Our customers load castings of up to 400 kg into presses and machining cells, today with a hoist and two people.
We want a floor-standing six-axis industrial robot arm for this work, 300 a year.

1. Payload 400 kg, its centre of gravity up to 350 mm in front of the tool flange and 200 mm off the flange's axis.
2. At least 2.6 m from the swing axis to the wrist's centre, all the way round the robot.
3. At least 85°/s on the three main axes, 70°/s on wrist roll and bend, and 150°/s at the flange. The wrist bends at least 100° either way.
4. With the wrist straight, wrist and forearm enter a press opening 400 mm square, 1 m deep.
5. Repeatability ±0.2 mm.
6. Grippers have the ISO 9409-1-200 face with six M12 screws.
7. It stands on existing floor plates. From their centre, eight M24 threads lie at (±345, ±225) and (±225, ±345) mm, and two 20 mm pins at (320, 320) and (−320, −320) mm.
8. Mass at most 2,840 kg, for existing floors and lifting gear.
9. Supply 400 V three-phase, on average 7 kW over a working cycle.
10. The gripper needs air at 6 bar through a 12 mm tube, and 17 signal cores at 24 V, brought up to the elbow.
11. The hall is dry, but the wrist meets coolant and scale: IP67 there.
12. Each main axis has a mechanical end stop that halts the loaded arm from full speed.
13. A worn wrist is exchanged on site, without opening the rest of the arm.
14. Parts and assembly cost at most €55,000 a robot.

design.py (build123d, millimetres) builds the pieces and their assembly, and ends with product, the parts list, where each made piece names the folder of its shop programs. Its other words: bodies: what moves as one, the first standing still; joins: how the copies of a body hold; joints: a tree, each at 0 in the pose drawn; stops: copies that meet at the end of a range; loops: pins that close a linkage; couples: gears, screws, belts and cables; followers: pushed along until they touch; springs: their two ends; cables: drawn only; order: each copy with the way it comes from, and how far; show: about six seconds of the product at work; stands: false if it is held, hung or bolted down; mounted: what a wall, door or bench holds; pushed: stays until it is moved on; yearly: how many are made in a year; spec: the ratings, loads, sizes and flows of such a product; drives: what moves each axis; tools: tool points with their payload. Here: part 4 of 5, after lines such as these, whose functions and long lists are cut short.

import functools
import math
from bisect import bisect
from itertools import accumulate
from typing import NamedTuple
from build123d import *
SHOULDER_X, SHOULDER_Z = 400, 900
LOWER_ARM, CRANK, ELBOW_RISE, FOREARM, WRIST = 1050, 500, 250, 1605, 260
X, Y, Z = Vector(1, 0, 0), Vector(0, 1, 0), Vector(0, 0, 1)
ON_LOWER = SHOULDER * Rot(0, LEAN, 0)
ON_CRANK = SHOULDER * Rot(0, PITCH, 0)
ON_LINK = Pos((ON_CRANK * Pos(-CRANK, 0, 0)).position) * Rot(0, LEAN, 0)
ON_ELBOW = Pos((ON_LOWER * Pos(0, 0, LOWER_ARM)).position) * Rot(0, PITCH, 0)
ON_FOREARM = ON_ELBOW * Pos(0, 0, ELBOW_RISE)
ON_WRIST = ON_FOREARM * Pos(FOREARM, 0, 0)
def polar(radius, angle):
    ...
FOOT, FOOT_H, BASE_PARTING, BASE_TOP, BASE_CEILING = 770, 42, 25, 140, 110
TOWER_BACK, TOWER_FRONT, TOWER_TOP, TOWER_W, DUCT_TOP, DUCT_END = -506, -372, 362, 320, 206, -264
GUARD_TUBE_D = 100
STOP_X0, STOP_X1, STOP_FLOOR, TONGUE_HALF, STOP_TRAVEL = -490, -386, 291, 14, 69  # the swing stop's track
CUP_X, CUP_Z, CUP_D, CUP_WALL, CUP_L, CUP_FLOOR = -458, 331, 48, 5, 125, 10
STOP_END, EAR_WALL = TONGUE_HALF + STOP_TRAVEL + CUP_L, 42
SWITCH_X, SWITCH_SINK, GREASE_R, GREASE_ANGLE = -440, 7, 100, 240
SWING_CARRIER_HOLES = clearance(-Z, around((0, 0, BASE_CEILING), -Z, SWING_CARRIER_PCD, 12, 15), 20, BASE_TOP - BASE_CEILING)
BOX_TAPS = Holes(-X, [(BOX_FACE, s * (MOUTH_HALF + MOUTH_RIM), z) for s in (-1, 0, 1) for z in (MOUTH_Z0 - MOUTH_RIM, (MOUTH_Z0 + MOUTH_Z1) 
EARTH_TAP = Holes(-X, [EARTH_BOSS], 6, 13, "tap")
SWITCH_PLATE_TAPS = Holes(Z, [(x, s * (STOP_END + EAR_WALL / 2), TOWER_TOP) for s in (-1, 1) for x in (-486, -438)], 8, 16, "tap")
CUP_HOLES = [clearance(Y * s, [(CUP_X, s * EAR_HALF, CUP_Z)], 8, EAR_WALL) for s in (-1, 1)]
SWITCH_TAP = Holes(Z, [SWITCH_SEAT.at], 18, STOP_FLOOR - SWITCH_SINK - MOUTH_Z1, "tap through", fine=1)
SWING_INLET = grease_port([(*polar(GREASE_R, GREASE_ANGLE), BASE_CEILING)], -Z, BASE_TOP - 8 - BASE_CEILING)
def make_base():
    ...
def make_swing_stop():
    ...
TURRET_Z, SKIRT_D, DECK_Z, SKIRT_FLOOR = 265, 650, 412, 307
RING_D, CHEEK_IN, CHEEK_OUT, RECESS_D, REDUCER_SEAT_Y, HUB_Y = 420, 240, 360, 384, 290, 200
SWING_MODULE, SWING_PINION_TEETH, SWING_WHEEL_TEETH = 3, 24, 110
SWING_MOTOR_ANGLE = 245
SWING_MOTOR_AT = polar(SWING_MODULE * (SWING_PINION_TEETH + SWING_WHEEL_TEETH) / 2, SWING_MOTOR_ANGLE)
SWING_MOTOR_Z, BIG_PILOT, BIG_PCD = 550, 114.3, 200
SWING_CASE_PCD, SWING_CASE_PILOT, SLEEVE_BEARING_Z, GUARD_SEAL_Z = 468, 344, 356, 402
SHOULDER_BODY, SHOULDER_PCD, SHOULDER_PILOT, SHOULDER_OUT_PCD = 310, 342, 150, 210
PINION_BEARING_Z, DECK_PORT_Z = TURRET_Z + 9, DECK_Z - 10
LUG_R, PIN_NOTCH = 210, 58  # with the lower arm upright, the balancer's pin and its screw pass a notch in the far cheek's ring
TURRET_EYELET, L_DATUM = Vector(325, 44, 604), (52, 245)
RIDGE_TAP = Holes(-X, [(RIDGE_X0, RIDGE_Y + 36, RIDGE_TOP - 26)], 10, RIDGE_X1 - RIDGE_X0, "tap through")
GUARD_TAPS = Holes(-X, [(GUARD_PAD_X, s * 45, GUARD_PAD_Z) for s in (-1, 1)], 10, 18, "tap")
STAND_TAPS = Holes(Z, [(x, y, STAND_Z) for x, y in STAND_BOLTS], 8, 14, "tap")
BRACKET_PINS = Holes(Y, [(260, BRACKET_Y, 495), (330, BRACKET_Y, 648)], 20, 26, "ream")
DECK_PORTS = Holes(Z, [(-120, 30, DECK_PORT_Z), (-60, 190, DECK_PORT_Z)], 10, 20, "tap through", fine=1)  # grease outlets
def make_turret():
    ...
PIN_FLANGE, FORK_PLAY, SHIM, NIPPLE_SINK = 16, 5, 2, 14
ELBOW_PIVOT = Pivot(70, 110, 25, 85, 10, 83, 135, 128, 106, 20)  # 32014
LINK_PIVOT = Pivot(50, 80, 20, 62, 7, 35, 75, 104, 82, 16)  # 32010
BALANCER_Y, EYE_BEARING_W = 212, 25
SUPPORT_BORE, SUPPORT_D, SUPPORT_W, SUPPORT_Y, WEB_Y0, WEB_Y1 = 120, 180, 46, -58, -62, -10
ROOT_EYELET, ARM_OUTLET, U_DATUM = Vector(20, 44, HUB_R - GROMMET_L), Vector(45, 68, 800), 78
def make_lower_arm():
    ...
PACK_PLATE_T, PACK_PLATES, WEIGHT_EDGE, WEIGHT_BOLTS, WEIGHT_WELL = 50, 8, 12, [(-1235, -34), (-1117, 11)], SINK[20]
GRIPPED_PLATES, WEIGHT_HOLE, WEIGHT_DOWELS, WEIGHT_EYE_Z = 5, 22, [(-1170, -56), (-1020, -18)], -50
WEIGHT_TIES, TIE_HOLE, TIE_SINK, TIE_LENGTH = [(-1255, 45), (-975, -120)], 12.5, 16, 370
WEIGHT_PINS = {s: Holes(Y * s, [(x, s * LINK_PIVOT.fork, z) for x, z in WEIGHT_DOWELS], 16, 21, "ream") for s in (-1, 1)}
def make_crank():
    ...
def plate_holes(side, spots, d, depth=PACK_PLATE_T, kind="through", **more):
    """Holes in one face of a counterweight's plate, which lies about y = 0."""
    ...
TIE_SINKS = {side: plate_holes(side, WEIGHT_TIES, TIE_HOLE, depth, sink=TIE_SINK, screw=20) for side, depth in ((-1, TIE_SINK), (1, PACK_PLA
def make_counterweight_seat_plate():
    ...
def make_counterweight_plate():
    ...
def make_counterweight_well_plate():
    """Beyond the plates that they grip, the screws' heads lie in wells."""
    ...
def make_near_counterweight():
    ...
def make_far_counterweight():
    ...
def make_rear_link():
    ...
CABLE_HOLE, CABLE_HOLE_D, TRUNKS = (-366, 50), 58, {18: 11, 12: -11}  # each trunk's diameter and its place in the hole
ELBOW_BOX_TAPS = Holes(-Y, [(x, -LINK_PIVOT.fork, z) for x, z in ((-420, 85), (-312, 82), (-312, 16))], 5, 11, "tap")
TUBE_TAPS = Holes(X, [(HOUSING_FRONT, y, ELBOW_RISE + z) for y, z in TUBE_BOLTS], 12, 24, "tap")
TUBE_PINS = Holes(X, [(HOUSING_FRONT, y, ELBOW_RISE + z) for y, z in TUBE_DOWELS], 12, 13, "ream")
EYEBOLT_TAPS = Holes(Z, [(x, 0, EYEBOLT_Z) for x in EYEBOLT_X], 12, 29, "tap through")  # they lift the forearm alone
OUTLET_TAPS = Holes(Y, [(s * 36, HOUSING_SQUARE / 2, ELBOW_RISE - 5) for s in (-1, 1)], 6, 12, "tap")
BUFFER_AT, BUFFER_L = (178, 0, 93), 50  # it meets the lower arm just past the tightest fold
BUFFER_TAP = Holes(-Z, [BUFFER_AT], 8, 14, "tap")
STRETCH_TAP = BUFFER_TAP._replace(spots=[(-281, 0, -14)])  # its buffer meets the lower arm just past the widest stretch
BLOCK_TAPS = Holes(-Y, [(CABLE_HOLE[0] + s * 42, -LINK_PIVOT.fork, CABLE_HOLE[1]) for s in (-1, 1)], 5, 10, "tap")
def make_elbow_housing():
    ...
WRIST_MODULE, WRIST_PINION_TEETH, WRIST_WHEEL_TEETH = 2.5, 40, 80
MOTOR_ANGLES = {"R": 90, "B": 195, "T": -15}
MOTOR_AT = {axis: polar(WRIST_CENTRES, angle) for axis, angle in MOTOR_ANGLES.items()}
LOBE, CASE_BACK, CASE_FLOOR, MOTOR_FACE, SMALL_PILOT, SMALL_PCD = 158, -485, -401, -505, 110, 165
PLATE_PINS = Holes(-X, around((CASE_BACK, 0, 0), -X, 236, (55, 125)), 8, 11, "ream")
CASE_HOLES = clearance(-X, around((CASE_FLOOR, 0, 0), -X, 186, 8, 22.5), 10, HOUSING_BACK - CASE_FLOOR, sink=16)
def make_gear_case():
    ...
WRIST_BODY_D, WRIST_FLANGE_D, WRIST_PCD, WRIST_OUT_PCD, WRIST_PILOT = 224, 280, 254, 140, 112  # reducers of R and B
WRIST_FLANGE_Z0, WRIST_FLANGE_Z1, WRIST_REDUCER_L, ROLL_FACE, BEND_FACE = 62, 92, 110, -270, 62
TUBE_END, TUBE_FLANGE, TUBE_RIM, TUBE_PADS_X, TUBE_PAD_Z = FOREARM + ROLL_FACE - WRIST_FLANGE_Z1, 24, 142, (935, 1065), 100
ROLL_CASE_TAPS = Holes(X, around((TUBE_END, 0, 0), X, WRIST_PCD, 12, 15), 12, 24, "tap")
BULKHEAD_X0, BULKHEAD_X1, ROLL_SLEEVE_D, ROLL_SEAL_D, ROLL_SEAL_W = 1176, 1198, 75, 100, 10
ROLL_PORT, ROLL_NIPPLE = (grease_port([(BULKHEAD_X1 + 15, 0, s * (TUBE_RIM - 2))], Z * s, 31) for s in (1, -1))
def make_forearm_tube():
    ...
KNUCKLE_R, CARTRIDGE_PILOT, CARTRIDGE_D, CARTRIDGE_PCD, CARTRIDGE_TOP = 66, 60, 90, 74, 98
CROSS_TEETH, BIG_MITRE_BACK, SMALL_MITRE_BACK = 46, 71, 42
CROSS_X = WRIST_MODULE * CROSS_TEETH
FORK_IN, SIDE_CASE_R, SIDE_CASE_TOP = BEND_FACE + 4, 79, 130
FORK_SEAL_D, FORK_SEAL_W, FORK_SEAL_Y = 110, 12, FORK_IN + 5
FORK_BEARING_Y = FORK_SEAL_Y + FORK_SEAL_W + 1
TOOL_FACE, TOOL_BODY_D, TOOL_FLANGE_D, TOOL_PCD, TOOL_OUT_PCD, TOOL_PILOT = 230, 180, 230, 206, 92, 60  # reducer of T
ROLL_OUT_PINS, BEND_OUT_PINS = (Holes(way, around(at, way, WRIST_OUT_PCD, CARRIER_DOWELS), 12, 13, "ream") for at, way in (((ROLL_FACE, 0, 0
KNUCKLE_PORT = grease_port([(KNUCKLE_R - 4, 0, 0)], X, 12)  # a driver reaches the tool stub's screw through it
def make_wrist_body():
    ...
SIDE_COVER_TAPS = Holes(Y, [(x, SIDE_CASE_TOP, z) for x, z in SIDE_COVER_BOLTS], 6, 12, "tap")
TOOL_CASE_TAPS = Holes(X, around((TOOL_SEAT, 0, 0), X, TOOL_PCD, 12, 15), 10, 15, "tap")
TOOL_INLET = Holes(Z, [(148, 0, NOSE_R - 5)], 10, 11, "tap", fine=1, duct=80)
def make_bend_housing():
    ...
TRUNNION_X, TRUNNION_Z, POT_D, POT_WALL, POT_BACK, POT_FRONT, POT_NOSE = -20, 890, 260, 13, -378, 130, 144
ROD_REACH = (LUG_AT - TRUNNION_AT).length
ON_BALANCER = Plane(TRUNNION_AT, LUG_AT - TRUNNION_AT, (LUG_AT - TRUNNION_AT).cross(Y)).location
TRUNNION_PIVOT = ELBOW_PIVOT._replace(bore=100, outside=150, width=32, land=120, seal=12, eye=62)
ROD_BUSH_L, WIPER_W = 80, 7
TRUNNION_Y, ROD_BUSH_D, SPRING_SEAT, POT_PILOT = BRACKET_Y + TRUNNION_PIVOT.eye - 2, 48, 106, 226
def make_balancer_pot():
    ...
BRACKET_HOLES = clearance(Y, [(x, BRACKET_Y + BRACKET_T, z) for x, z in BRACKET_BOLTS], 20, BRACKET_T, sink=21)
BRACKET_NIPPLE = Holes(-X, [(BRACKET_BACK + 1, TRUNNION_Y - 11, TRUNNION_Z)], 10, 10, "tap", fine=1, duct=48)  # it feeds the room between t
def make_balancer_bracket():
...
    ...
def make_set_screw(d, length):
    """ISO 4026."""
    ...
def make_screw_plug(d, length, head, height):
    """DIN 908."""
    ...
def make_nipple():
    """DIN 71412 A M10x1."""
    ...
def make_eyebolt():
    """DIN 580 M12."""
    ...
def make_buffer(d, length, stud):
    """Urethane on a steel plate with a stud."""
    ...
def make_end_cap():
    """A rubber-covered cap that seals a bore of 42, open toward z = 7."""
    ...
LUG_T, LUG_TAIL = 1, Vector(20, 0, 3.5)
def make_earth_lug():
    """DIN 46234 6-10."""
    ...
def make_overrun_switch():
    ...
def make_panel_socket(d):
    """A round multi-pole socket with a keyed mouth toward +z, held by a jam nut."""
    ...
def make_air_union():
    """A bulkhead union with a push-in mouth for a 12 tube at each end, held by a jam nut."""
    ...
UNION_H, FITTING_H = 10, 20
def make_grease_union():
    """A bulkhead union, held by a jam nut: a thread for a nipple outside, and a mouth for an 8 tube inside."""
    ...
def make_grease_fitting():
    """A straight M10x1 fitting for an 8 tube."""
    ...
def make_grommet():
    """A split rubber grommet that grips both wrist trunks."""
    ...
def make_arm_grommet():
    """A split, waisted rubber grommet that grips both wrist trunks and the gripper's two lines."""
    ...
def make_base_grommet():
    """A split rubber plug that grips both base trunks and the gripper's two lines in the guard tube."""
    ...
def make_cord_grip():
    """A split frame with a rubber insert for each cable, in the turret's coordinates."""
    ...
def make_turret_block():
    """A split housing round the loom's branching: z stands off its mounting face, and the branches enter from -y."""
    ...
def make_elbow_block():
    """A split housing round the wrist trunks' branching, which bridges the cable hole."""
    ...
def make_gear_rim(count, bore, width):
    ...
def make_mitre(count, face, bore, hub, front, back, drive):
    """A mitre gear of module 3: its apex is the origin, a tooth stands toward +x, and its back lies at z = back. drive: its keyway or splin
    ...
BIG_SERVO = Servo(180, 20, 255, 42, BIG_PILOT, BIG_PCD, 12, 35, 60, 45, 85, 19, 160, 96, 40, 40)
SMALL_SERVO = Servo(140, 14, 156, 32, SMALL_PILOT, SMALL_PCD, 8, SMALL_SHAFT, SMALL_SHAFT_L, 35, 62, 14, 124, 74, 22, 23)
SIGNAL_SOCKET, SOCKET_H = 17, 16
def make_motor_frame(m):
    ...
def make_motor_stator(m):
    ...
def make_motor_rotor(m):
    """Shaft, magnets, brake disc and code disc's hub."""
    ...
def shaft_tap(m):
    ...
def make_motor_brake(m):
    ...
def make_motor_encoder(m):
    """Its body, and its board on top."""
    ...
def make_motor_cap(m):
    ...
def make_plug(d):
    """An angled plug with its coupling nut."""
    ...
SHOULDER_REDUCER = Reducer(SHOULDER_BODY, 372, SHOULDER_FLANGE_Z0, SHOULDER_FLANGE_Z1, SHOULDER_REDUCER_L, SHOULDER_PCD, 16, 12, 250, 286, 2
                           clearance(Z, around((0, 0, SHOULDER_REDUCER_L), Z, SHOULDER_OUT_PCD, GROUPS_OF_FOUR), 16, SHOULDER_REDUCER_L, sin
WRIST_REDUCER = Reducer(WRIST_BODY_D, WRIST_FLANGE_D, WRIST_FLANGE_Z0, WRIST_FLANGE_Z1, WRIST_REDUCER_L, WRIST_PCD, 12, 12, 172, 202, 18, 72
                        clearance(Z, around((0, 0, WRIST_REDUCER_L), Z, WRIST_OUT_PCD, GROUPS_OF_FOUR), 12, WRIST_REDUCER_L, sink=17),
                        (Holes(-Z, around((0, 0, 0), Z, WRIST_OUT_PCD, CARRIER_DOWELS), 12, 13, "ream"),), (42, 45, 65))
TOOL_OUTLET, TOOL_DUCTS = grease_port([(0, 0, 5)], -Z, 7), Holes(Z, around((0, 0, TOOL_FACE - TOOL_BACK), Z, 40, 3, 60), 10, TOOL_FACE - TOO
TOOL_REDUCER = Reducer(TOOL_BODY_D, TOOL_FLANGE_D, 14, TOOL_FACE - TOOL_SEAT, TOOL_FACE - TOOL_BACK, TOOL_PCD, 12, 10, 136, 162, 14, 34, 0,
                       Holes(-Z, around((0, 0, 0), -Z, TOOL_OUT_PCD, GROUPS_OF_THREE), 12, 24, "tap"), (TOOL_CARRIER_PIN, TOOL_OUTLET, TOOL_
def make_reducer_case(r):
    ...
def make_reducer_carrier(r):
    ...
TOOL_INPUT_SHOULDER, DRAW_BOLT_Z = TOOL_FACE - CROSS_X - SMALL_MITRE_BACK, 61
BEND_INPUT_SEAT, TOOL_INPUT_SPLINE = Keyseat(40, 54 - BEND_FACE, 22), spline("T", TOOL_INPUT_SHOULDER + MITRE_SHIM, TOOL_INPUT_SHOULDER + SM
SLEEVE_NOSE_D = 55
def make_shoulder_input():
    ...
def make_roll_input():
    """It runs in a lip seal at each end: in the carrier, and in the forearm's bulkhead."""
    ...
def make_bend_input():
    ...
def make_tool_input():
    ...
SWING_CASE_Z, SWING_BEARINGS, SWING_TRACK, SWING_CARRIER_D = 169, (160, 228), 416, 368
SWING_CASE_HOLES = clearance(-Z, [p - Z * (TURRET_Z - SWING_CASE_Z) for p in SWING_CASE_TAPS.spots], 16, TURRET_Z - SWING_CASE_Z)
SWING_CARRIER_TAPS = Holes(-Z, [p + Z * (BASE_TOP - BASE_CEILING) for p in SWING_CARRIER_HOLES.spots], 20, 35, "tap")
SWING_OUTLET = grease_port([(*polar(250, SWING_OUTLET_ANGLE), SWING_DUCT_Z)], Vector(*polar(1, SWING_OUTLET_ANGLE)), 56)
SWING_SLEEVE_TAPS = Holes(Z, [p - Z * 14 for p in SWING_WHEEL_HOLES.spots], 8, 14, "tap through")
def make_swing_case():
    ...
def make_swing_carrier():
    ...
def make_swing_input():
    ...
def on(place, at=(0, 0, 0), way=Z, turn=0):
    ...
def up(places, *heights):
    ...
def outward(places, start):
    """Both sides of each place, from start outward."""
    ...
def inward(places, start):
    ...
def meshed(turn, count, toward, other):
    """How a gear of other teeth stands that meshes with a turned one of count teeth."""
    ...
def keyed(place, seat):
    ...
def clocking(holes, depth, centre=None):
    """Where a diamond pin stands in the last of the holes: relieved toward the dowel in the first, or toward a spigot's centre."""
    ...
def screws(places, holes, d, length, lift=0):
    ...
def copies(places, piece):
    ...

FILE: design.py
def in_pack(side, layer):
    return ON_CRANK * Pos(0, side * (LINK_PIVOT.fork + (layer + 0.5) * PACK_PLATE_T), 0)


GROUND = Pos()
SWING_TURN = meshed(0, SWING_WHEEL_TEETH, SWING_MOTOR_ANGLE, SWING_PINION_TEETH)
SHOULDERS = [on(GROUND, (SHOULDER_X, s * HUB_Y, SHOULDER_Z), Y * s) for s in (1, -1)]
HUBS = [on(ON_LOWER, (0, HUB_Y, 0), Y), on(ON_CRANK, (0, -HUB_Y, 0), -Y)]
BIG_FLANGES = [(*SWING_MOTOR_AT, SWING_MOTOR_Z), *[(SHOULDER_X, s * (HUB_Y + SHOULDER_MOTOR_Z), SHOULDER_Z) for s in (1, -1)]]
BIG_MOTORS = [Plane(at, side, way).location for at, side, way in zip(BIG_FLANGES, (-Y, -X, -Z), (-Z, -Y, Y))]
BIG_ROTORS = [Plane(at, key, way).location for at, key, way in zip(BIG_FLANGES, (polar(1, SWING_TURN), X, X), (-Z, -Y, Y))]
SHAFTS = on(ON_FOREARM, way=X, turn=180)
SMALL_MOTORS = [on(ON_FOREARM, (MOTOR_FACE, *MOTOR_AT[axis]), X, -90) for axis in "RBT"]
SMALL_ROTORS = [on(ON_FOREARM, (MOTOR_FACE, *MOTOR_AT[axis]), X, meshed(0, WRIST_WHEEL_TEETH, MOTOR_ANGLES[axis], WRIST_PINION_TEETH)) for axis in "RBT"]
BIG_POWER_PLUGS = [motor * BIG_SERVO.power_at.location * Rot(0, 0, turn) for motor, turn in zip(BIG_MOTORS, (122, 0, 90))]
SMALL_POWER_PLUGS = [motor * SMALL_SERVO.power_at.location * Rot(0, 0, turn) for motor, turn in zip(SMALL_MOTORS, (-90, 90, 180))]
SIGNAL_PLUGS = [motor * servo.signal_at.location * Rot(0, 0, 90) for servo, motors in ((BIG_SERVO, BIG_MOTORS), (SMALL_SERVO, SMALL_MOTORS)) for motor in motors]
ELBOW = [on(ON_ELBOW, way=Y)]
LINK_EYES = [on(ON_CRANK, (-CRANK, 0, 0), Y), on(ON_ELBOW, (-CRANK, 0, 0), Y)]
TRUNNION = [on(GROUND, (TRUNNION_X, TRUNNION_Y, TRUNNION_Z), Y)]
POT_AXIS, ROD_AXIS, LUG = on(ON_BALANCER, way=X), on(ON_BALANCER, (ROD_REACH, 0, 0), X), on(ON_LOWER, (-LUG_R, 0, 0), Y)
WRIST_REDUCERS = [on(ON_WRIST, (ROLL_FACE, 0, 0), -X), on(ON_WRIST, (0, -BEND_FACE, 0), -Y)]
TOOL = on(ON_WRIST, (TOOL_FACE, 0, 0), -X)
BIG_MITRE_TEETH, SMALL_MITRE_TEETH = 28, 18
CROSS_TURN = 180 + 180 / SMALL_MITRE_TEETH
FRONT_TURN = meshed(CROSS_TURN, CROSS_TEETH, 0, CROSS_TEETH)
TOOL_TURN, BEND_TURN = 180 / SMALL_MITRE_TEETH - FRONT_TURN, 180 + 180 / BIG_MITRE_TEETH
CARTRIDGES = [on(ON_WRIST, (x, 0, 0), Y) for x in (0, CROSS_X)]
CROSSES = [place * Rot(0, 0, turn) for place, turn in zip(CARTRIDGES, (CROSS_TURN, FRONT_TURN))]
NECK = on(ON_WRIST, way=-X, turn=180)
ROLL_INPUT, BEND_INPUT, TOOL_INPUT = WRIST_REDUCERS[0] * Rot(0, 0, 180), WRIST_REDUCERS[1] * Rot(0, 0, BEND_TURN), TOOL * Rot(0, 0, -TOOL_TURN)
SIDE_COVER = on(ON_WRIST, (0, SIDE_CASE_TOP, 0), Y)
ON_BOARD = ON_PANEL * Pos(*BOARD_AT, STANDOFF)
TURRET_BLOCK = on(GROUND, ((BLOCK_BOLTS[0][0] + BLOCK_BOLTS[1][0]) / 2, STAND_Y, BLOCK_BOLTS[0][1]), -Y)
ELBOW_BLOCK = on(ON_ELBOW, (CABLE_HOLE[0], -LINK_PIVOT.fork, CABLE_HOLE[1]), -Y)
SWING_PINION_PLACE = Pos(*SWING_MOTOR_AT, 0) * Rot(0, 0, SWING_TURN)
END_WASHERS = [*up(SMALL_ROTORS, SMALL_SHAFT_L + 1), *up(CROSSES, CROSS_TOP)]
PORTS = [*((place, SHOULDER_PORTS) for place in SHOULDERS), (GROUND, DECK_PORTS), (ON_FOREARM, MOTOR_PLATE_PORTS), (SIDE_COVER * Pos(0, 0, GASKET_T), SIDE_COVER_PORT), (WRIST_REDUCERS[1], BEND_CAP_PORT),
         (ON_FOREARM, ROLL_PORT), (GROUND, SWING_OUTLET), (ON_WRIST, KNUCKLE_PORT), (ON_WRIST, TOOL_INLET), (TOOL, TOOL_OUTLET)]
GREASE_UNION = on(ON_PANEL, (*SOCKETS["grease"][:2], 0), -Z)
GREASE_PLUGS = [place * head for place, ports in PORTS for head in ports.heads()]
NIPPLES = [*(place * pin_duct(pivot)[0].heads()[0] for places, pivot in ((LINK_EYES, LINK_PIVOT), (ELBOW, ELBOW_PIVOT)) for place in places), BRACKET_NIPPLE.heads(0.5)[0], ON_FOREARM * ROLL_NIPPLE.heads()[0],
           GREASE_UNION * Pos(0, 0, UNION_H)]
BULKHEADS = {kind: [on(ON_PANEL, (*SOCKETS[kind][:2], 0), -Z), ON_ELBOW * Pos(x, OUTLET_Y, OUTLET_Z1)] for kind, x in OUTLETS.items()}
ARM_GROMMETS = [Pos(TURRET_EYELET), ON_LOWER * Pos(ROOT_EYELET), on(ON_LOWER, ARM_OUTLET, Y)]
ARM_BUFFERS = [on(Pos(RIDGE_TAP.spots[0]), X * x, way) for x, way in ((0, -X), (RIDGE_TAP.depth, X))]
BIG_MITRES, SMALL_MITRES = [NECK, on(ON_WRIST, way=-Y, turn=BEND_TURN)], [NECK, *CROSSES, on(ON_WRIST, (CROSS_X, 0, 0), X, TOOL_TURN)]
MITRE_WASHERS = [on(place, (0, 0, MITRE_FRONT), -Z) for place in (*CROSSES, NECK)]
STOP_Z, STOP_CUPS = STOP_FLOOR + 0.1, [on(GROUND, (CUP_X, s * STOP_END, CUP_Z), -Y * s) for s in (-1, 1)]
JOURNAL_FACE = on(ON_CRANK, (0, SUPPORT_Y + SUPPORT_W, 0), Y)
EARTH_LUGS = [EARTH_TAP.heads()[0], on(ON_PANEL, (*EARTH_AT, PANEL_T))]
BUSH_SCREWS = [on(SHAFTS, (bush.cuts[0].root / 2 + BUSH_SCREW_L, 0, BUSH_AT[axis]), X) for axis, bush in (("B", STEADY_BUSH), ("R", OUTER_BUSH))]
SEALING_T, SWITCH = 1.5, on(GROUND, (SWITCH_X, 0, STOP_FLOOR - 16), -Z)


def cones(pivot, ring):
    return make_bearing(pivot.bore, pivot.outside, pivot.width, ring, pivot.width / 5)


if __name__ == "__main__":
    assembly = Compound(children=[
        GROUND * make_base(),  # Base-1
        GROUND * make_guard_tube(),  # Guard tube-1
        Pos(0, 0, BASE_CEILING + 14) * make_base_grommet(),  # Base grommet-1
        ON_PANEL * make_connector_plate(),  # Connector plate-1
        ON_PANEL * Pos(0, 0, PANEL_T) * make_connector_gasket(),  # Connector gasket-1
        *screws([GROUND], BOX_TAPS, 6, 16, PANEL_T + PANEL_GASKET_T),  # Box screw
        on(ON_PANEL, (*SOCKETS["power"][:2], 0), -Z) * make_panel_socket(SOCKETS["power"][2]),  # Power socket-1
        on(ON_PANEL, (*SOCKETS["power"][:2], PANEL_T)) * make_nut(SOCKETS["power"][2], 75, 7),  # Power socket nut-1
        on(ON_PANEL, (*SOCKETS["signal"][:2], 0), -Z) * make_panel_socket(SOCKETS["signal"][2]),  # Signal socket-1
        on(ON_PANEL, (*SOCKETS["signal"][:2], PANEL_T)) * make_nut(SOCKETS["signal"][2], 41, 6),  # Signal socket nut-1
        *copies(BULKHEADS["user"], make_panel_socket(SOCKETS["user"][2])),  # User socket
        *copies(up(BULKHEADS["user"], -PANEL_T - 5), make_nut(SOCKETS["user"][2], 24, 5)),  # User socket nut
        *copies(BULKHEADS["air"], make_air_union()),  # Air union
        *copies(up(BULKHEADS["air"], -PANEL_T - 5), make_nut(SOCKETS["air"][2], 27, 5)),  # Air union nut
        GREASE_UNION * make_grease_union(),  # Grease union-1
        GREASE_UNION * Pos(0, 0, -PANEL_T - 5) * make_nut(SOCKETS["grease"][2], 22, 5),  # Grease union nut-1
        SWING_INLET.heads()[0] * make_grease_fitting(),  # Grease fitting-1
        *copies(EARTH_LUGS, make_earth_lug()),  # Earth lug
        *copies([EARTH_LUGS[0] * Pos(0, 0, LUG_T), on(ON_PANEL, (*EARTH_AT, 0), -Z)], make_screw(6, 12)),  # Earth screw
        EARTH_LUGS[1] * Pos(0, 0, LUG_T) * make_nut(6, 10, 5.2),  # Earth nut-1
        *copies([ON_BOARD * Pos(x, y, -STANDOFF) for x, y in BOARD_HOLES], make_ring(3, 4.2, STANDOFF)),  # Standoff
        ON_BOARD * make_battery_board(),  # Battery board-1
        *copies([ON_BOARD * Pos(x, y, BOARD_T) for x, y in BOARD_HOLES], make_screw(3, 6)),  # Board screw
        Pos(0, 0, STOP_Z) * make_swing_stop(),  # Swing stop-1
        *copies(STOP_CUPS, make_stop_cup()),  # Stop cup
        *copies(up(STOP_CUPS, CUP_FLOOR), make_stop_spring()),  # Stop spring
        *[screw for holes in CUP_HOLES for screw in screws([GROUND], holes, 8, 50)],  # Stop cup screw
        Pos(0, 0, TOWER_TOP) * make_switch_plate(),  # Switch plate-1
        *screws([GROUND], SWITCH_PLATE_TAPS, 8, 20, SWITCH_PLATE_T),  # Switch plate screw
        SWITCH * make_overrun_switch(),  # Overrun switch-1
        SWITCH_TAP.heads()[0] * make_nut(18, 24, 4),  # Switch nut-1

        GROUND * make_swing_carrier(),  # Swing reducer carrier-1
        GROUND * make_swing_case(),  # Swing reducer case-1
        GROUND * make_swing_input(),  # Swing reducer input sleeve-1
        *copies(up([GROUND], *SWING_BEARINGS), make_ring(SWING_CARRIER_D, SWING_TRACK, 26, 1)),  # Swing main bearing
        Pos(0, 0, BASE_TOP + 7) * make_seal(SWING_CARRIER_D, SWING_TRACK, 12),  # Swing reducer seal-1
        Pos(0, 0, 206) * make_ring(120, 150, 16, 0.5),  # Swing sleeve lower bearing-1
        Pos(0, 0, TURRET_Z + 5.8) * make_o_ring(SWING_CASE_PILOT - 6.5, 4),  # Swing case O-ring-1
        *screws([GROUND], SWING_CARRIER_HOLES, 20, 60),  # Swing carrier screw
        *screws([GROUND], SWING_CASE_HOLES, 16, 120),  # Swing case screw
        GROUND * make_turret(),  # Turret-1
        *copies(ARM_BUFFERS, make_buffer(50, 25, 10)),  # Arm buffer
        *copies(GUARD_TAPS.heads(), make_buffer(50, 15, 10)),  # Crank buffer
        *copies(ARM_GROMMETS, make_arm_grommet()),  # Arm grommet
        GROUND * make_swing_wheel(),  # Swing wheel-1
        *screws([GROUND], SWING_WHEEL_HOLES, 8, 25),  # Swing wheel screw
        SWING_PINION_PLACE * make_swing_pinion(),  # Swing pinion-1
        SWING_PINION_PLACE * Pos(0, 0, PINION_BEARING_Z) * make_bearing(20, 42, 12, "inner"),  # Pinion bearing inner-1
        SWING_PINION_PLACE * Pos(0, 0, PINION_BEARING_Z) * make_bearing(20, 42, 12, "outer"),  # Pinion bearing outer-1
        Pos(*SWING_MOTOR_AT, PINION_BEARING_Z - 8) * make_end_cap(),  # Pinion end cap-1
        Pos(0, 0, SLEEVE_BEARING_Z) * make_bearing(120, 150, 16, "inner"),  # Sleeve bearing inner-1
        Pos(0, 0, SLEEVE_BEARING_Z) * make_bearing(120, 150, 16, "outer"),  # Sleeve bearing outer-1
        Pos(0, 0, GUARD_SEAL_Z) * make_seal(GUARD_TUBE_D, 120, 12),  # Guard tube seal-1
        GROUND * make_junction_stand(),  # Junction stand-1
        *screws([GROUND], STAND_TAPS, 8, 16, STAND_T),  # Stand screw
        TURRET_BLOCK * make_turret_block(),  # Turret breakout block-1
        *copies([on(GROUND, (x, STAND_Y - 5, z), -Y) for x, z in BLOCK_BOLTS], make_screw(5, 10)),  # Turret block screw
        GROUND * make_cord_grip(),  # Cord grip-1
        *copies([on(GROUND, (x, STAND_Y - 5, z), -Y) for x, z in GRIP_BOLTS], make_screw(5, 10)),  # Cord grip screw
        GROUND * make_junction_hood(),  # Junction hood-1

        *copies([on(GROUND, (x, STAND_Y - HOOD_WALL, z), -Y) for x, z in HOOD_BOLTS], make_screw(5, 8)),  # Junction hood screw

        *copies(BIG_MOTORS, make_motor_frame(BIG_SERVO)),  # Large motor frame
        *copies(BIG_MOTORS, make_motor_stator(BIG_SERVO)),  # Large motor stator
        *copies(BIG_ROTORS, make_motor_rotor(BIG_SERVO)),  # Large motor rotor
        *copies(up(BIG_MOTORS, BIG_SERVO.rear_z, -2 - BIG_SERVO.bearing_width), make_ring(BIG_SERVO.journal, BIG_SERVO.bearing, BIG_SERVO.bearing_width, 0.5)),  # Large motor bearing
        *copies(up(BIG_MOTORS, 2), make_seal(BIG_SERVO.journal, BIG_SERVO.journal + 17, 7)),  # Large motor seal
        *copies(BIG_MOTORS, make_motor_brake(BIG_SERVO)),  # Large motor brake
        *copies(BIG_MOTORS, make_motor_encoder(BIG_SERVO)),  # Large motor encoder
        *copies(BIG_MOTORS, make_motor_cap(BIG_SERVO)),  # Large motor cap
        *copies(up(BIG_MOTORS, 4.25), make_o_ring(110, 2.5)),  # Large motor O-ring
        *[keyed(place, BIG_SERVO.seat) for place in BIG_ROTORS],  # Large motor key
        *screws(BIG_MOTORS, BIG_SERVO.holes, 12, 35),  # Large motor screw
        *copies(BIG_POWER_PLUGS, make_plug(BIG_SERVO.socket)),  # Large power plug
        *copies(SIGNAL_PLUGS, make_plug(SIGNAL_SOCKET)),  # Encoder plug

        *copies(SHOULDERS, make_reducer_case(SHOULDER_REDUCER)),  # Shoulder reducer case
        *copies(HUBS, make_reducer_carrier(SHOULDER_REDUCER)),  # Shoulder reducer carrier
        *copies(SHOULDERS, make_shoulder_input()),  # Shoulder reducer input gear
        *copies([on(place, (0, 0, DRAW_BOLT_Z), -Z) for place in SHOULDERS], make_screw(8, 50)),  # Draw bolt
        *copies(up(SHOULDERS, *SHOULDER_REDUCER.bearings), make_ring(SHOULDER_REDUCER.carrier, SHOULDER_REDUCER.track, SHOULDER_REDUCER.bearing_width, 1)),  # Shoulder main bearing
        *copies(up(SHOULDERS, 4), make_seal(SHOULDER_REDUCER.carrier, SHOULDER_REDUCER.track, 9)),  # Shoulder reducer seal
        *copies(up(SHOULDERS, SHOULDER_FLANGE_Z1 + 5.1), make_o_ring(SHOULDER_BODY - 5, 3)),  # Shoulder O-ring
        *screws(HUBS, SHOULDER_REDUCER.out_holes, 16, 130),  # Hub screw
        *copies(SHOULDERS, make_shoulder_plate()),  # Shoulder plate
        *screws(SHOULDERS, SHOULDER_PLATE_HOLES, 12, 70),  # Shoulder case screw
        *copies(GREASE_PLUGS, make_screw_plug(10, 8, 14, 3)),  # Grease plug
        *copies(NIPPLES, make_nipple()),  # Grease nipple
        ON_LOWER * make_lower_arm(),  # Lower arm-1
        on(ON_CRANK, (0, SUPPORT_Y, 0), Y) * make_bearing(SUPPORT_BORE, SUPPORT_D, SUPPORT_W, "inner"),  # Crank bearing inner-1
        on(ON_CRANK, (0, SUPPORT_Y, 0), Y) * make_bearing(SUPPORT_BORE, SUPPORT_D, SUPPORT_W, "outer"),  # Crank bearing outer-1
        ON_CRANK * make_crank(),  # Crank-1
        JOURNAL_FACE * make_journal_plate(),  # Journal plate-1
        *screws([JOURNAL_FACE], JOURNAL_PLATE_HOLES, 10, 30),  # Journal plate screw
        *copies([in_pack(s, 0) for s in (-1, 1)], make_counterweight_seat_plate()),  # Counterweight seat plate
        *copies([in_pack(s, layer) for s in (-1, 1) for layer in range(1, GRIPPED_PLATES)], make_counterweight_plate()),  # Counterweight plate
        *copies([in_pack(s, layer) for s in (-1, 1) for layer in range(GRIPPED_PLATES, PACK_PLATES - 1)], make_counterweight_well_plate()),  # Counterweight well plate
        in_pack(-1, PACK_PLATES - 1) * make_near_counterweight(),  # Near counterweight-1
        in_pack(1, PACK_PLATES - 1) * make_far_counterweight(),  # Far counterweight-1
        *copies([in_pack(s, 0) * head for s in (-1, 1) for head in TIE_SINKS[-s].heads(TIE_SINK - 2)], make_threaded_rod(12, TIE_LENGTH)),  # Tie rod
        *copies([in_pack(s, 0) * head for s in (-1, 1) for head in TIE_SINKS[-s].heads()], make_nut(12, 18, 10.8)),  # Tie nut
        *[screw for s in (-1, 1) for screw in screws([in_pack(s, GRIPPED_PLATES - 1)], plate_holes(s, WEIGHT_BOLTS, WEIGHT_HOLE), 20, 280)],  # Counterweight screw
        *copies([ON_CRANK * pins.heads(-20)[0] for pins in WEIGHT_PINS.values()], make_ring(0, 16, 40, 1.5)),  # Counterweight dowel
        *copies([ON_CRANK * clocking(pins, 20) for pins in WEIGHT_PINS.values()], make_diamond_pin(16, 40)),  # Counterweight diamond pin
        ON_LINK * make_rear_link(),  # Rear link-1
        *copies(LINK_EYES, make_link_pin()),  # Link pin
        *copies(up(LINK_EYES, pin_end(LINK_PIVOT) - SHIM), make_ring(40, 49.9, SHIM)),  # Link shim
        *copies(LINK_EYES, make_link_cap()),  # Link cap
        *copies(outward(LINK_EYES, LINK_PIVOT.eye - LINK_PIVOT.seat), cones(LINK_PIVOT, "inner")),  # Link bearing cone
        *copies(outward(LINK_EYES, LINK_PIVOT.eye - LINK_PIVOT.seat), cones(LINK_PIVOT, "outer")),  # Link bearing cup
        *copies(inward(LINK_EYES, LINK_PIVOT.eye), make_seal(LINK_PIVOT.land, LINK_PIVOT.outside, LINK_PIVOT.seal)),  # Link seal
        *screws(LINK_EYES, pin_holes(LINK_PIVOT), 8, 20),  # Link pin screw
        *copies([on(place, (0, 0, LINK_PIVOT.screw + 1 - LINK_PIVOT.fork), -Z) for place in LINK_EYES], make_screw(16, 40)),  # Link cap screw
        ELBOW[0] * make_elbow_pin(),  # Elbow pin-1
        ELBOW[0] * Pos(0, 0, pin_end(ELBOW_PIVOT) - SHIM) * make_ring(56, 69.9, SHIM),  # Pivot shim-1
        ELBOW[0] * make_elbow_cap(),  # Elbow cap-1
        *copies(outward(ELBOW, ELBOW_PIVOT.eye - ELBOW_PIVOT.seat), cones(ELBOW_PIVOT, "inner")),  # Elbow bearing cone
        *copies(outward(ELBOW, ELBOW_PIVOT.eye - ELBOW_PIVOT.seat), cones(ELBOW_PIVOT, "outer")),  # Elbow bearing cup
        *copies(inward(ELBOW, ELBOW_PIVOT.eye), make_seal(ELBOW_PIVOT.land, ELBOW_PIVOT.outside, ELBOW_PIVOT.seal)),  # Elbow seal
        *screws(ELBOW, pin_holes(ELBOW_PIVOT), 8, 20),  # Elbow pin screw
        on(ELBOW[0], (0, 0, ELBOW_PIVOT.screw + 1 - ELBOW_PIVOT.fork), -Z) * make_screw(20, 45),  # Elbow cap screw-1

        ON_BALANCER * make_balancer_pot(),  # Balancer pot-1
        POT_AXIS * make_pot_cover(),  # Pot cover-1
        *screws([POT_AXIS], POT_COVER_HOLES, 8, 25),  # Pot cover screw
        on(POT_AXIS, (0, 0, POT_BACK - POT_COVER_T), -Z) * make_screw_plug(20, 14, 25, 4),  # Jack plug-1
        POT_AXIS * Pos(0, 0, POT_NOSE - 4 - WIPER_W - ROD_BUSH_L) * make_ring(ROD_D + 0.08, ROD_BUSH_D + 0.04, ROD_BUSH_L, 0.8),  # Rod bush-1
        POT_AXIS * Pos(0, 0, POT_NOSE - 4 - WIPER_W) * make_wiper(),  # Rod wiper-1
        ROD_AXIS * Pos(0, 0, OUTER_SPRING.seat) * make_balancer_spring(),  # Balancer spring-1
        ROD_AXIS * Pos(0, 0, MIDDLE_SPRING.seat) * make_middle_spring(),  # Middle spring-1
        ROD_AXIS * Pos(0, 0, INNER_SPRING.seat) * make_inner_spring(),  # Inner spring-1
        ROD_AXIS * make_balancer_rod(),  # Balancer rod-1
        ROD_AXIS * make_piston(),  # Piston-1
        ROD_AXIS * Pos(0, 0, ROD_BACK - PISTON_T - 12) * make_nut(ROD_THREAD, 36, 12),  # Piston nut-1
        on(ON_BALANCER, (ROD_REACH, 0, 0), Y) * make_rod_eye(),  # Rod eye-1
        LUG * Pos(0, 0, BALANCER_Y) * make_eye_bearing("inner"),  # Eye bearing inner-1
        LUG * Pos(0, 0, BALANCER_Y) * make_eye_bearing("outer"),  # Eye bearing outer-1
        LUG * make_rod_pin(),  # Rod pin-1
        LUG * Pos(0, 0, ROD_PIN_SEAT) * make_screw(12, 80),  # Rod pin screw-1
        GROUND * make_balancer_bracket(),  # Balancer bracket-1
        *screws([GROUND], BRACKET_HOLES, 20, 70),  # Bracket screw
        BRACKET_PINS.heads(-25)[0] * make_ring(0, 20, 50, 2),  # Bracket dowel-1
        clocking(BRACKET_PINS, 25) * make_diamond_pin(20, 50),  # Bracket diamond pin-1
        *copies(outward(TRUNNION, TRUNNION_PIVOT.eye - TRUNNION_PIVOT.seat), cones(TRUNNION_PIVOT, "inner")),  # Trunnion bearing cone
        *copies(outward(TRUNNION, TRUNNION_PIVOT.eye - TRUNNION_PIVOT.seat), cones(TRUNNION_PIVOT, "outer")),  # Trunnion bearing cup
        *copies(inward(TRUNNION, TRUNNION_PIVOT.eye), make_seal(TRUNNION_PIVOT.land, TRUNNION_PIVOT.outside, TRUNNION_PIVOT.seal)),  # Trunnion seal
        TRUNNION[0] * Pos(0, 0, TRUNNION_CONE - SHIM) * make_ring(80, 99.9, SHIM),  # Trunnion shim-1
        TRUNNION[0] * make_trunnion_cap(),  # Trunnion cap-1
        TRUNNION[0] * Pos(0, 0, TRUNNION_CONE + 16) * make_screw(20, 55),  # Trunnion screw-1

        ON_ELBOW * make_elbow_housing(),  # Elbow housing-1
        *copies([ON_ELBOW * head for head in EYEBOLT_TAPS.heads()], make_eyebolt()),  # Eyebolt
        ON_ELBOW * BUFFER_TAP.heads()[0] * make_buffer(40, BUFFER_L, 8),  # Elbow buffer-1
        ON_ELBOW * STRETCH_TAP.heads()[0] * make_buffer(40, 15, 8),  # Stretch buffer-1
        ON_ELBOW * make_outlet_bracket(),  # Outlet bracket-1
        *screws([ON_ELBOW], OUTLET_TAPS, 6, 12, OUTLET_T),  # Outlet bracket screw
        on(ON_ELBOW, (CABLE_HOLE[0], LINK_PIVOT.fork, CABLE_HOLE[1]), Y) * make_grommet(),  # Trunk grommet-1
        ELBOW_BLOCK * make_elbow_block(),  # Elbow breakout block-1
        *screws([ON_ELBOW], BLOCK_TAPS, 5, 12, 5),  # Elbow block screw
        ON_ELBOW * make_elbow_hood(),  # Elbow hood-1
        *screws([ON_ELBOW], ELBOW_BOX_TAPS, 5, 12, HOOD_WALL),  # Elbow hood screw
        ON_FOREARM * make_gear_case(),  # Gear case-1
        *copies([ON_FOREARM * head for head in CASE_HOLES.heads()], make_ring(10.7, 16, SEALING_T)),  # Sealing washer
        *screws([ON_FOREARM], CASE_HOLES, 10, 50, SEALING_T),  # Gear case screw
        SHAFTS * Pos(0, 0, CASE_FLOOR + 28) * make_seal(75, 100, 10),  # Gear case seal-1
        SHAFTS * Pos(0, 0, CASE_FLOOR) * make_bearing(75, 115, 20, "inner"),  # Roll wheel bearing inner-1
        SHAFTS * Pos(0, 0, CASE_FLOOR) * make_bearing(75, 115, 20, "outer"),  # Roll wheel bearing outer-1
        SHAFTS * Pos(0, 0, WHEEL_AT["R"]) * make_bearing(55, 90, 18, "inner"),  # Bend wheel bearing inner-1
        SHAFTS * Pos(0, 0, WHEEL_AT["R"]) * make_bearing(55, 90, 18, "outer"),  # Bend wheel bearing outer-1
        *copies(up([SHAFTS], WHEEL_AT["B"], CASE_BACK - 14), make_bearing(35, 62, 14, "inner")),  # Tool wheel bearing inner
        *copies(up([SHAFTS], WHEEL_AT["B"], CASE_BACK - 14), make_bearing(35, 62, 14, "outer")),  # Tool wheel bearing outer
        SHAFTS * Pos(0, 0, CASE_BACK - 14 - WHEEL_SHIM) * make_ring(50, 61.9, WHEEL_SHIM),  # Wheel shim-1
        SHAFTS * make_roll_wheel(),  # Roll wheel-1
        SHAFTS * make_bend_wheel(),  # Bend wheel-1
        SHAFTS * make_tool_wheel(),  # Tool wheel-1
        *copies(up([SHAFTS], *(WHEEL_AT[axis] for axis in "RBT")), make_gear_rim(WRIST_WHEEL_TEETH, WHEEL_SEAT, WHEEL_W)),  # Wheel rim
        ON_FOREARM * make_motor_plate(),  # Motor plate-1
        *screws([ON_FOREARM], MOTOR_PLATE_HOLES, 8, 25),  # Motor plate screw
        ON_FOREARM * PLATE_PINS.heads(-10)[0] * make_ring(0, 8, 20, 0.8),  # Motor plate dowel-1
        ON_FOREARM * clocking(PLATE_PINS, 10) * make_diamond_pin(8, 20),  # Motor plate diamond pin-1
        *copies(SMALL_MOTORS, make_motor_frame(SMALL_SERVO)),  # Small motor frame
        *copies(SMALL_MOTORS, make_motor_stator(SMALL_SERVO)),  # Small motor stator
        *copies(SMALL_ROTORS, make_motor_rotor(SMALL_SERVO)),  # Small motor rotor
        *copies(up(SMALL_MOTORS, SMALL_SERVO.rear_z, -2 - SMALL_SERVO.bearing_width), make_ring(SMALL_SERVO.journal, SMALL_SERVO.bearing, SMALL_SERVO.bearing_width, 0.5)),  # Small motor bearing
        *copies(up(SMALL_MOTORS, 2), make_seal(SMALL_SERVO.journal, SMALL_SERVO.journal + 17, 7)),  # Small motor seal
        *copies(SMALL_MOTORS, make_motor_brake(SMALL_SERVO)),  # Small motor brake
        *copies(SMALL_MOTORS, make_motor_encoder(SMALL_SERVO)),  # Small motor encoder
        *copies(SMALL_MOTORS, make_motor_cap(SMALL_SERVO)),  # Small motor cap
        *copies(up(SMALL_MOTORS, 4.25), make_o_ring(106, 2.5)),  # Small motor O-ring
        *[keyed(place, SMALL_SERVO.seat) for place in SMALL_ROTORS],  # Small motor key
        *screws(SMALL_MOTORS, SMALL_SERVO.holes, 8, 25),  # Small motor screw
        *copies(SMALL_POWER_PLUGS, make_plug(SMALL_SERVO.socket)),  # Small power plug
        SMALL_ROTORS[0] * make_roll_pinion(),  # Roll pinion-1
        SMALL_ROTORS[1] * make_bend_pinion(),  # Bend pinion-1
        SMALL_ROTORS[2] * make_tool_pinion(),  # Tool pinion-1
        *copies([rotor * Pos(0, 0, pinion_z(axis)) for rotor, axis in zip(SMALL_ROTORS, "RBT")], make_gear_rim(WRIST_PINION_TEETH, PINION_SEAT, PINION_W)),  # Pinion rim
        *copies(END_WASHERS, make_end_washer()),  # End washer
        *copies(up(END_WASHERS, WASHER_T), make_screw(8, 20)),  # End screw
        ON_FOREARM * make_forearm_tube(),  # Forearm tube-1
        *screws([ON_ELBOW], TUBE_TAPS, 12, 45, TUBE_FLANGE),  # Forearm screw
        ON_ELBOW * TUBE_PINS.heads(-12)[0] * make_ring(0, 12, 24, 1.2),  # Forearm dowel-1
        ON_ELBOW * clocking(TUBE_PINS, 12) * make_diamond_pin(12, 24),  # Forearm diamond pin-1
        on(ON_FOREARM, (BULKHEAD_X1, 0, 0), -X) * make_seal(ROLL_SLEEVE_D, ROLL_SEAL_D, ROLL_SEAL_W),  # Bulkhead seal-1
        SHAFTS * make_roll_tube(),  # Roll tube-1
        SHAFTS * make_bend_tube(),  # Bend tube-1
        SHAFTS * make_tool_shaft(),  # Tool shaft-1
        SHAFTS * Pos(0, 0, BUSH_AT["B"]) * make_steady_bush(),  # Steady bush-1
        SHAFTS * Pos(0, 0, BUSH_AT["R"]) * make_outer_bush(),  # Outer bush-1
        *copies(BUSH_SCREWS, make_set_screw(5, BUSH_SCREW_L)),  # Bush set screw

        *copies(WRIST_REDUCERS, make_reducer_case(WRIST_REDUCER)),  # Wrist reducer case
        *copies(WRIST_REDUCERS, make_reducer_carrier(WRIST_REDUCER)),  # Wrist reducer carrier
        ROLL_INPUT * make_roll_input(),  # Roll reducer input sleeve-1
        on(WRIST_REDUCERS[0], (0, 0, 10), -Z) * make_seal(SLEEVE_NOSE_D, WRIST_REDUCER.bore, 8),  # Roll sleeve seal-1
        BEND_INPUT * make_bend_input(),  # Bend reducer input shaft-1
        *copies(up(WRIST_REDUCERS, *WRIST_REDUCER.bearings), make_ring(WRIST_REDUCER.carrier, WRIST_REDUCER.track, WRIST_REDUCER.bearing_width, 1)),  # Wrist main bearing
        *copies(up(WRIST_REDUCERS, 4), make_seal(WRIST_REDUCER.carrier, WRIST_REDUCER.track, 9)),  # Wrist reducer seal
        *copies(up(WRIST_REDUCERS, WRIST_FLANGE_Z1 + 5.1), make_o_ring(WRIST_BODY_D - 5, 3)),  # Wrist O-ring
        *screws(WRIST_REDUCERS, WRIST_REDUCER.out_holes, 12, 110),  # Wrist carrier screw
        *copies([ON_WRIST * pins.heads(-12)[0] for pins in (ROLL_OUT_PINS, BEND_OUT_PINS)], make_ring(0, 12, 24, 1.2)),  # Carrier dowel
        *copies([ON_WRIST * clocking(pins, 12) for pins in (ROLL_OUT_PINS, BEND_OUT_PINS)], make_diamond_pin(12, 24)),  # Carrier diamond pin
        *screws([ON_FOREARM], ROLL_CASE_TAPS, 12, 50, WRIST_FLANGE_Z1 - WRIST_FLANGE_Z0),  # Roll case screw
        ON_WRIST * make_wrist_body(),  # Wrist body-1
        SHAFTS * make_bend_quill(),  # Bend quill-1
        SHAFTS * Pos(0, 0, QUILL_BACK) * make_bearing(55, 80, 13, "inner"),  # Quill rear bearing inner-1
        SHAFTS * Pos(0, 0, QUILL_BACK) * make_bearing(55, 80, 13, "outer"),  # Quill rear bearing outer-1
        SHAFTS * Pos(0, 0, QUILL_BACK - QUILL_SHIM) * make_ring(70, 79.9, QUILL_SHIM - 0.1),  # Quill shim-1
        NECK * Pos(0, 0, BIG_MITRE_BACK) * make_bearing(40, 68, 15, "inner"),  # Quill front bearing inner-1
        NECK * Pos(0, 0, BIG_MITRE_BACK) * make_bearing(40, 68, 15, "outer"),  # Quill front bearing outer-1
        SHAFTS * Pos(0, 0, QUILL_NOSE - 1 - NOSE_W) * make_ring(JOURNAL_D + 2 * FIT, NEEDLE_D, NOSE_W, 0.5),  # Nose bearing-1
        SHAFTS * Pos(0, 0, QUILL_NOSE - NEEDLE_SEAT + 1) * make_ring(JOURNAL_D + 2 * FIT, NEEDLE_D, TAIL_W, 0.5),  # Tail bearing-1
        *copies([SHAFTS * Pos(0, 0, QUILL_NOSE), on(SHAFTS, (0, 0, QUILL_STEP), -Z)], make_ring(20.2, 35, THRUST_W - 1.03)),  # Thrust bearing cage
        *copies([NECK * Pos(0, 0, MITRE_BACK), SHAFTS * Pos(0, 0, STUB_HEAD + MITRE_SHIM)], make_ring(20.06, 35, 1)),  # Thrust bearing washer
        SHAFTS * make_tool_stub(),  # Tool stub-1
        SHAFTS * Pos(0, 0, STUB_HEAD) * make_ring(20.1, 28, MITRE_SHIM),  # Stub shim-1
        *copies(BIG_MITRES, make_mitre(BIG_MITRE_TEETH, 12, 40, 58, 35, BIG_MITRE_BACK - MITRE_SHIM, Keyway(40, 34, BIG_MITRE_BACK))),  # Large mitre gear
        *copies(up(BIG_MITRES, BIG_MITRE_BACK - MITRE_SHIM), make_ring(40.1, 50, MITRE_SHIM)),  # Large mitre shim
        keyed(SHAFTS, MITRE_SEAT),  # Quill key-1
        keyed(BEND_INPUT, BEND_INPUT_SEAT),  # Bend input key-1
        *copies(SMALL_MITRES, make_mitre(SMALL_MITRE_TEETH, 11, SplineHole("T").bore, 36, MITRE_FRONT, MITRE_BACK, SplineHole("T", MITRE_FRONT - 1, MITRE_BACK + 1))),  # Small mitre gear
        *copies(up(SMALL_MITRES[1:], MITRE_BACK), make_ring(20.1, 28, MITRE_SHIM)),  # Small mitre shim
        *copies(MITRE_WASHERS, make_ring(8.4, 23, MITRE_WASHER_T)),  # Mitre washer
        *copies(up(MITRE_WASHERS, MITRE_WASHER_T), make_screw(8, 20)),  # Mitre screw
        ON_WRIST * make_bend_housing(),  # Bend housing-1
        WRIST_REDUCERS[1] * make_bend_cap(),  # Bend cap-1
        *screws(WRIST_REDUCERS[1:], BEND_CAP_HOLES, 12, 60),  # Bend cap screw
        on(ON_WRIST, (0, FORK_SEAL_Y + FORK_SEAL_W, 0), -Y) * make_seal(CARTRIDGE_D, FORK_SEAL_D, FORK_SEAL_W),  # Fork seal-1
        CARTRIDGES[0] * Pos(0, 0, FORK_BEARING_Y) * make_bearing(CARTRIDGE_D, 115, 13, "inner"),  # Fork bearing inner-1
        CARTRIDGES[0] * Pos(0, 0, FORK_BEARING_Y) * make_bearing(CARTRIDGE_D, 115, 13, "outer"),  # Fork bearing outer-1
        CARTRIDGES[0] * make_cartridge(),  # Cartridge-1
        *screws(CARTRIDGES[:1], CARTRIDGE_HOLES, 6, 35),  # Cartridge screw
        CARTRIDGES[1] * make_front_cartridge(),  # Front cartridge-1
        *screws(CARTRIDGES[1:], FRONT_CARTRIDGE_HOLES, 6, 25),  # Front cartridge screw

        *copies(up(CARTRIDGES, SMALL_MITRE_BACK, CARTRIDGE_TOP - 14), make_bearing(20, 47, 14, "inner")),  # Cross bearing inner
        *copies(up(CARTRIDGES, SMALL_MITRE_BACK, CARTRIDGE_TOP - 14), make_bearing(20, 47, 14, "outer")),  # Cross bearing outer
        *copies(CROSSES, make_cross_spacer()),  # Cross spacer
        *copies(CROSSES, make_cross_shaft()),  # Cross shaft
        *copies(CROSSES, make_cross_gear()),  # Cross gear
        SIDE_COVER * make_side_gasket(),  # Side gasket-1
        SIDE_COVER * Pos(0, 0, GASKET_T) * make_side_cover(),  # Side cover-1
        *screws([ON_WRIST], SIDE_COVER_TAPS, 6, 16, GASKET_T + SIDE_COVER_T),  # Side cover screw
        TOOL * make_reducer_case(TOOL_REDUCER),  # Tool reducer case-1
        TOOL * make_reducer_carrier(TOOL_REDUCER),  # Tool reducer carrier-1
        TOOL_INPUT * make_tool_input(),  # Tool reducer input shaft-1
        *copies(up([TOOL], *TOOL_REDUCER.bearings), make_ring(TOOL_REDUCER.carrier, TOOL_REDUCER.track, TOOL_REDUCER.bearing_width, 1)),  # Tool main bearing
        TOOL * Pos(0, 0, 4) * make_seal(TOOL_REDUCER.carrier, TOOL_REDUCER.track, 9),  # Tool reducer seal-1
        TOOL * Pos(0, 0, TOOL_REDUCER.z1 + 5.1) * make_o_ring(TOOL_BODY_D - 5, 3),  # Tool O-ring-1
        *screws([ON_WRIST], TOOL_CASE_TAPS, 10, 30, TOOL_REDUCER.z1 - TOOL_REDUCER.z0),  # Tool case screw
        on(ON_WRIST, (TOOL_FACE, 0, 0), X) * make_tool_flange(),  # Tool flange-1
        *screws([on(ON_WRIST, (TOOL_FACE, 0, 0), X)], FLANGE_HOLES, 12, 30),  # Flange screw
        on(ON_WRIST, (TOOL_FACE, 0, 0), X) * clocking(FLANGE_DOWEL_HOLES, 10, (0, 0, 0)) * make_diamond_pin(10, 20),  # Flange dowel-1
    ])


# ================================================================ product
AXES = "SLURBT"
BLUE, BLACK, OILED = "#2f6cc0 paint", "#2b2b2d paint", "blackened steel"
IRON, GEAR_STEEL, ALLOY, C45, MILD = "ductile iron", "case-hardening steel 16MnCr5", "alloy steel 42CrMo4", "steel C45", "mild steel S235"


def each(name, *numbers):
    """The copies of a piece by their numbers; a range counts from 0."""
    return [f"{name}-{n}" for part in numbers for n in ([k + 1 for k in part] if isinstance(part, range) else [part])]


def batch(name, count, index=0):
    """The copies of the index-th set of count."""
    return each(name, range(count * index, count * (index + 1)))


def pack_plates(n):
    """A counterweight's plates, from the crank up to the outer one."""
    return [f"Counterweight seat plate-{n + 1}", *batch("Counterweight plate", GRIPPED_PLATES - 1, n), *batch("Counterweight well plate", PACK_PLATES - GRIPPED_PLATES - 1, n)]


def one(*names, number=1):
    return [f"{name}-{number}" for name in names]


def made(material, finish, *names, **more):
    return {name: {"folder": name.lower().replace(" ", "_"), "material": material, "finish": finish, **more} for name in names}


def bought(name, finish="steel", grams=None, threads=None, material="steel"):
    return {"bought": name, "finish": finish, "material": material, **({"grams": grams} if grams else {}), **({"threads": threads} if threads else {})}


def thread(male, d, pitch, start, end):
    return {"male": male, "d": d, "pitch": pitch, "from": list(start), "to": list(end)}


def cap_screws(size, *names, finish=OILED):
    return {name: {"bought": f"ISO4762 {size}", "finish": finish} for name in names}


def rings(name, what, inner="inner", outer="outer"):
    return {f"{name} {ring}": {"bought": what} if what.startswith("BEARING") else bought(what) for ring in (inner, outer)}


def lip_seal(size):
    return bought(f"rotary lip seal {size} FKM", "#5a3a2a rubber", material="rubber FKM")


def o_ring(size):
    return {"bought": f"ORING {size}"}


def diamond_pin(d, length):
    return bought(f"diamond locating pin {d} x {length}, hardened, shank p6, head ground to {d - DIAMOND_PLAY:g}")


def parallel_key(size):
    return bought(f"parallel key ISO 773 A {size}")


def socket_thread(plane, d):
    return thread(True, d, 1, plane.from_local_coords((0, 0, SOCKET_H)), plane.from_local_coords((0, 0, 4)))


def plug(name, d, grams):
    return bought(name, "#8d9094 metal", grams, [thread(False, d, 1, (0, 0, 5), (0, 0, SOCKET_H))], "aluminium")


def servo(size, m, name, grams):
    looks = {"frame": (BLACK, [socket_thread(m.power_at, m.socket)], "aluminium"), "stator": ("copper", None, "steel"), "rotor": ("steel", shaft_tap(m).threads(), "steel"), "bearing": ("steel", None, "steel"),
             "seal": ("#5a3a2a rubber", None, "rubber FKM"), "brake": ("zinc steel", None, "steel"), "encoder": ("#1e6b3a plastic", None, "aluminium"), "cap": (BLACK, [socket_thread(m.signal_at, SIGNAL_SOCKET)], "aluminium")}
    return {f"{size} motor {part}": bought(name, finish, weight, threads, material) for (part, (finish, threads, material)), weight in zip(looks.items(), grams)}


def reducer(size, name, case, carrier, bearing, carrier_threads=None, case_threads=None):
    return {f"{size} reducer case": bought(name, BLUE, case, case_threads), f"{size} reducer carrier": bought(name, "steel", carrier, carrier_threads), f"{size} main bearing": bought(name, "steel", bearing),
            f"{size} reducer seal": bought(name, "#5a3a2a rubber", material="rubber FKM")}


SWING_RATIO, SHOULDER_RATIO, WRIST_RATIO, TOOL_RATIO = 38, 185, 111, 52
SWING_UNIT = f"hollow cycloidal reducer {SWING_RATIO}:1, 4900 N m rated, 12250 N m peak, with main bearings for 34300 N m of tilt"
SHOULDER_UNIT = f"cycloidal reducer {SHOULDER_RATIO}:1, 5390 N m rated, 13475 N m peak, with main bearings for 11000 N m of tilt"
WRIST_UNIT = f"cycloidal reducer {WRIST_RATIO}:1, 3136 N m rated, 7840 N m peak, with main bearings for 7000 N m of tilt"
TOOL_UNIT = f"cycloidal reducer {TOOL_RATIO}:1, 1370 N m rated, 3430 N m peak, with main bearings for 3920 N m of tilt"
# Cap screws are class 12.9 and go in with threadlocker. Joint faces that hold grease take liquid gasket, and the grease plugs thread sealant
# Reducers and motors are bought whole; the pieces of one name are their parts. A bearing is two rings, its balls or rollers counted with the outer one
PIECES = {
    **made(IRON, BLUE, "Base", "Turret", "Lower arm", "Crank", "Rear link", "Elbow housing", "Forearm tube", "Wrist body", "Bend housing", "Balancer pot", "Balancer bracket"),
    **made(MILD, BLUE, "Near counterweight", "Far counterweight", "Counterweight plate", "Counterweight well plate", "Counterweight seat plate"),
    **made("aluminium A356", BLUE, "Gear case"),
    **made("aluminium 6061-T6", BLUE, "Motor plate"),
    **made(MILD, BLUE, "Shoulder plate", "Pot cover", "Side cover", "Switch plate", "Junction stand"),
    **made("steel DC01", BLUE, "Connector plate", "Outlet bracket"),
    **made(C45, BLUE, "Elbow cap", "Link cap", "Trunnion cap", "Bend cap"),
    **made(ALLOY, BLUE, "Elbow pin", "Link pin"),
    **made(ALLOY, OILED, "Rod pin", "Rod eye", "Bend quill", "Cross shaft", "Swing stop"),
    **made(MILD, OILED, "Stop cup"),
    **made(C45, OILED, "Guard tube", "Piston", "End washer", "Cartridge", "Front cartridge", "Cross spacer", "Journal plate"),
    **made(C45, "steel", "Roll tube", "Bend tube", "Roll wheel", "Bend wheel", "Tool wheel", "Roll pinion", "Bend pinion", "Tool pinion"),
    **made(ALLOY, "steel", "Tool shaft"), **made("hardened shaft steel", "chrome", "Balancer rod"),
    **made(GEAR_STEEL, "steel", "Tool stub", "Cross gear"),
    **made(C45, "#d8c04a metal", "Tool flange"),
    **made("spring steel", OILED, "Balancer spring", "Middle spring", "Inner spring", "Stop spring"),
    **made("acetal (POM)", "white plastic", "Steady bush", "Outer bush"),
    **made("rubber NBR", "black rubber", "Side gasket", "Connector gasket"),
    **made("ABS", "#303032 plastic", "Junction hood", "Elbow hood"),
    **made("FR4", "green", "Battery board"),
    **servo("Large", BIG_SERVO, "AC servo motor 5.5 kW 400 V 21 A, 35 N m rated, 102 N m peak, 3000 rpm, with 24 V brake, absolute encoder and thermal protector", (6400, 13500, 9600, 420, 10, 4300, 250, 280)),
    **servo("Small", SMALL_SERVO, "AC servo motor 3.3 kW 400 V 10 A, 16 N m rated, 48 N m peak, 3000 rpm, with 24 V brake, absolute encoder and thermal protector", (3100, 4600, 3200, 150, 8, 1400, 250, 140)),
    **reducer("Swing", SWING_UNIT, 56000, 82000, 5500, SWING_CARRIER_TAPS.threads(), SWING_OUTLET.threads()),
    "Swing reducer input sleeve": bought(SWING_UNIT, "steel", 7000, SWING_SLEEVE_TAPS.threads()),
    "Swing sleeve lower bearing": bought(SWING_UNIT, "steel", 570),
    **reducer("Shoulder", SHOULDER_UNIT, 21000, 42000, 2400),
    "Shoulder reducer input gear": bought(SHOULDER_UNIT, "steel", 2100),
    **reducer("Wrist", WRIST_UNIT, 13000, 16500, 1100),
    "Roll reducer input sleeve": bought(WRIST_UNIT, "steel", 2500), "Roll sleeve seal": bought(WRIST_UNIT, "#5a3a2a rubber", material="rubber FKM"),
    "Bend reducer input shaft": bought(WRIST_UNIT, "steel", 3400),
    **reducer("Tool", TOOL_UNIT, 5600, 7600, 600, [*TOOL_REDUCER.out_holes.threads(), *TOOL_OUTLET.threads()]),
    "Tool reducer input shaft": bought(TOOL_UNIT, "steel", 470),
    "Swing wheel": bought(f"centre gear for a hollow cycloidal reducer, module {SWING_MODULE}, {SWING_WHEEL_TEETH} teeth, carburised, flanks ground to ISO grade 6"),
    "Swing pinion": bought(f"input gear for a hollow cycloidal reducer, module {SWING_MODULE}, {SWING_PINION_TEETH} teeth, carburised, flanks ground to ISO grade 6, bore 35 with keyway"),
    **{f"{name} rim": bought(f"spur gear, module {WRIST_MODULE}, {count} teeth, carburised, flanks ground to ISO grade 5, finished by its maker to bore {bore}")
       for name, count, bore in (("Wheel", WRIST_WHEEL_TEETH, WHEEL_SEAT), ("Pinion", WRIST_PINION_TEETH, PINION_SEAT))},
    "Large mitre gear": bought("mitre gear, module 3, 28 teeth, carburised, finished by its maker to bore 40 with keyway"),
    "Small mitre gear": bought("mitre gear, module 3, 18 teeth, carburised, finished by its maker with a splined bore"),
    **rings("Pinion bearing", "ball bearing 6004 C3, 20 x 42 x 12"), **rings("Cross bearing", "BEARING 6204"), **rings("Thrust bearing", "needle thrust bearing AXK2035 with two washers, 20 x 35 x 4", "cage", "washer"),
    "Nose bearing": bought("drawn cup needle bearing HK2020, 20 x 26 x 20"), "Tail bearing": bought("sealed drawn cup needle bearing HK2018-RS, 20 x 26 x 18"),
    **rings("Sleeve bearing", "ball bearing 61824, 120 x 150 x 16"), **rings("Crank bearing", "sealed spherical roller bearing 23024-2RS C3, 120 x 180 x 46"),
    **rings("Eye bearing", "sealed maintenance-free spherical plain bearing GE35, 35 x 55 x 25"),
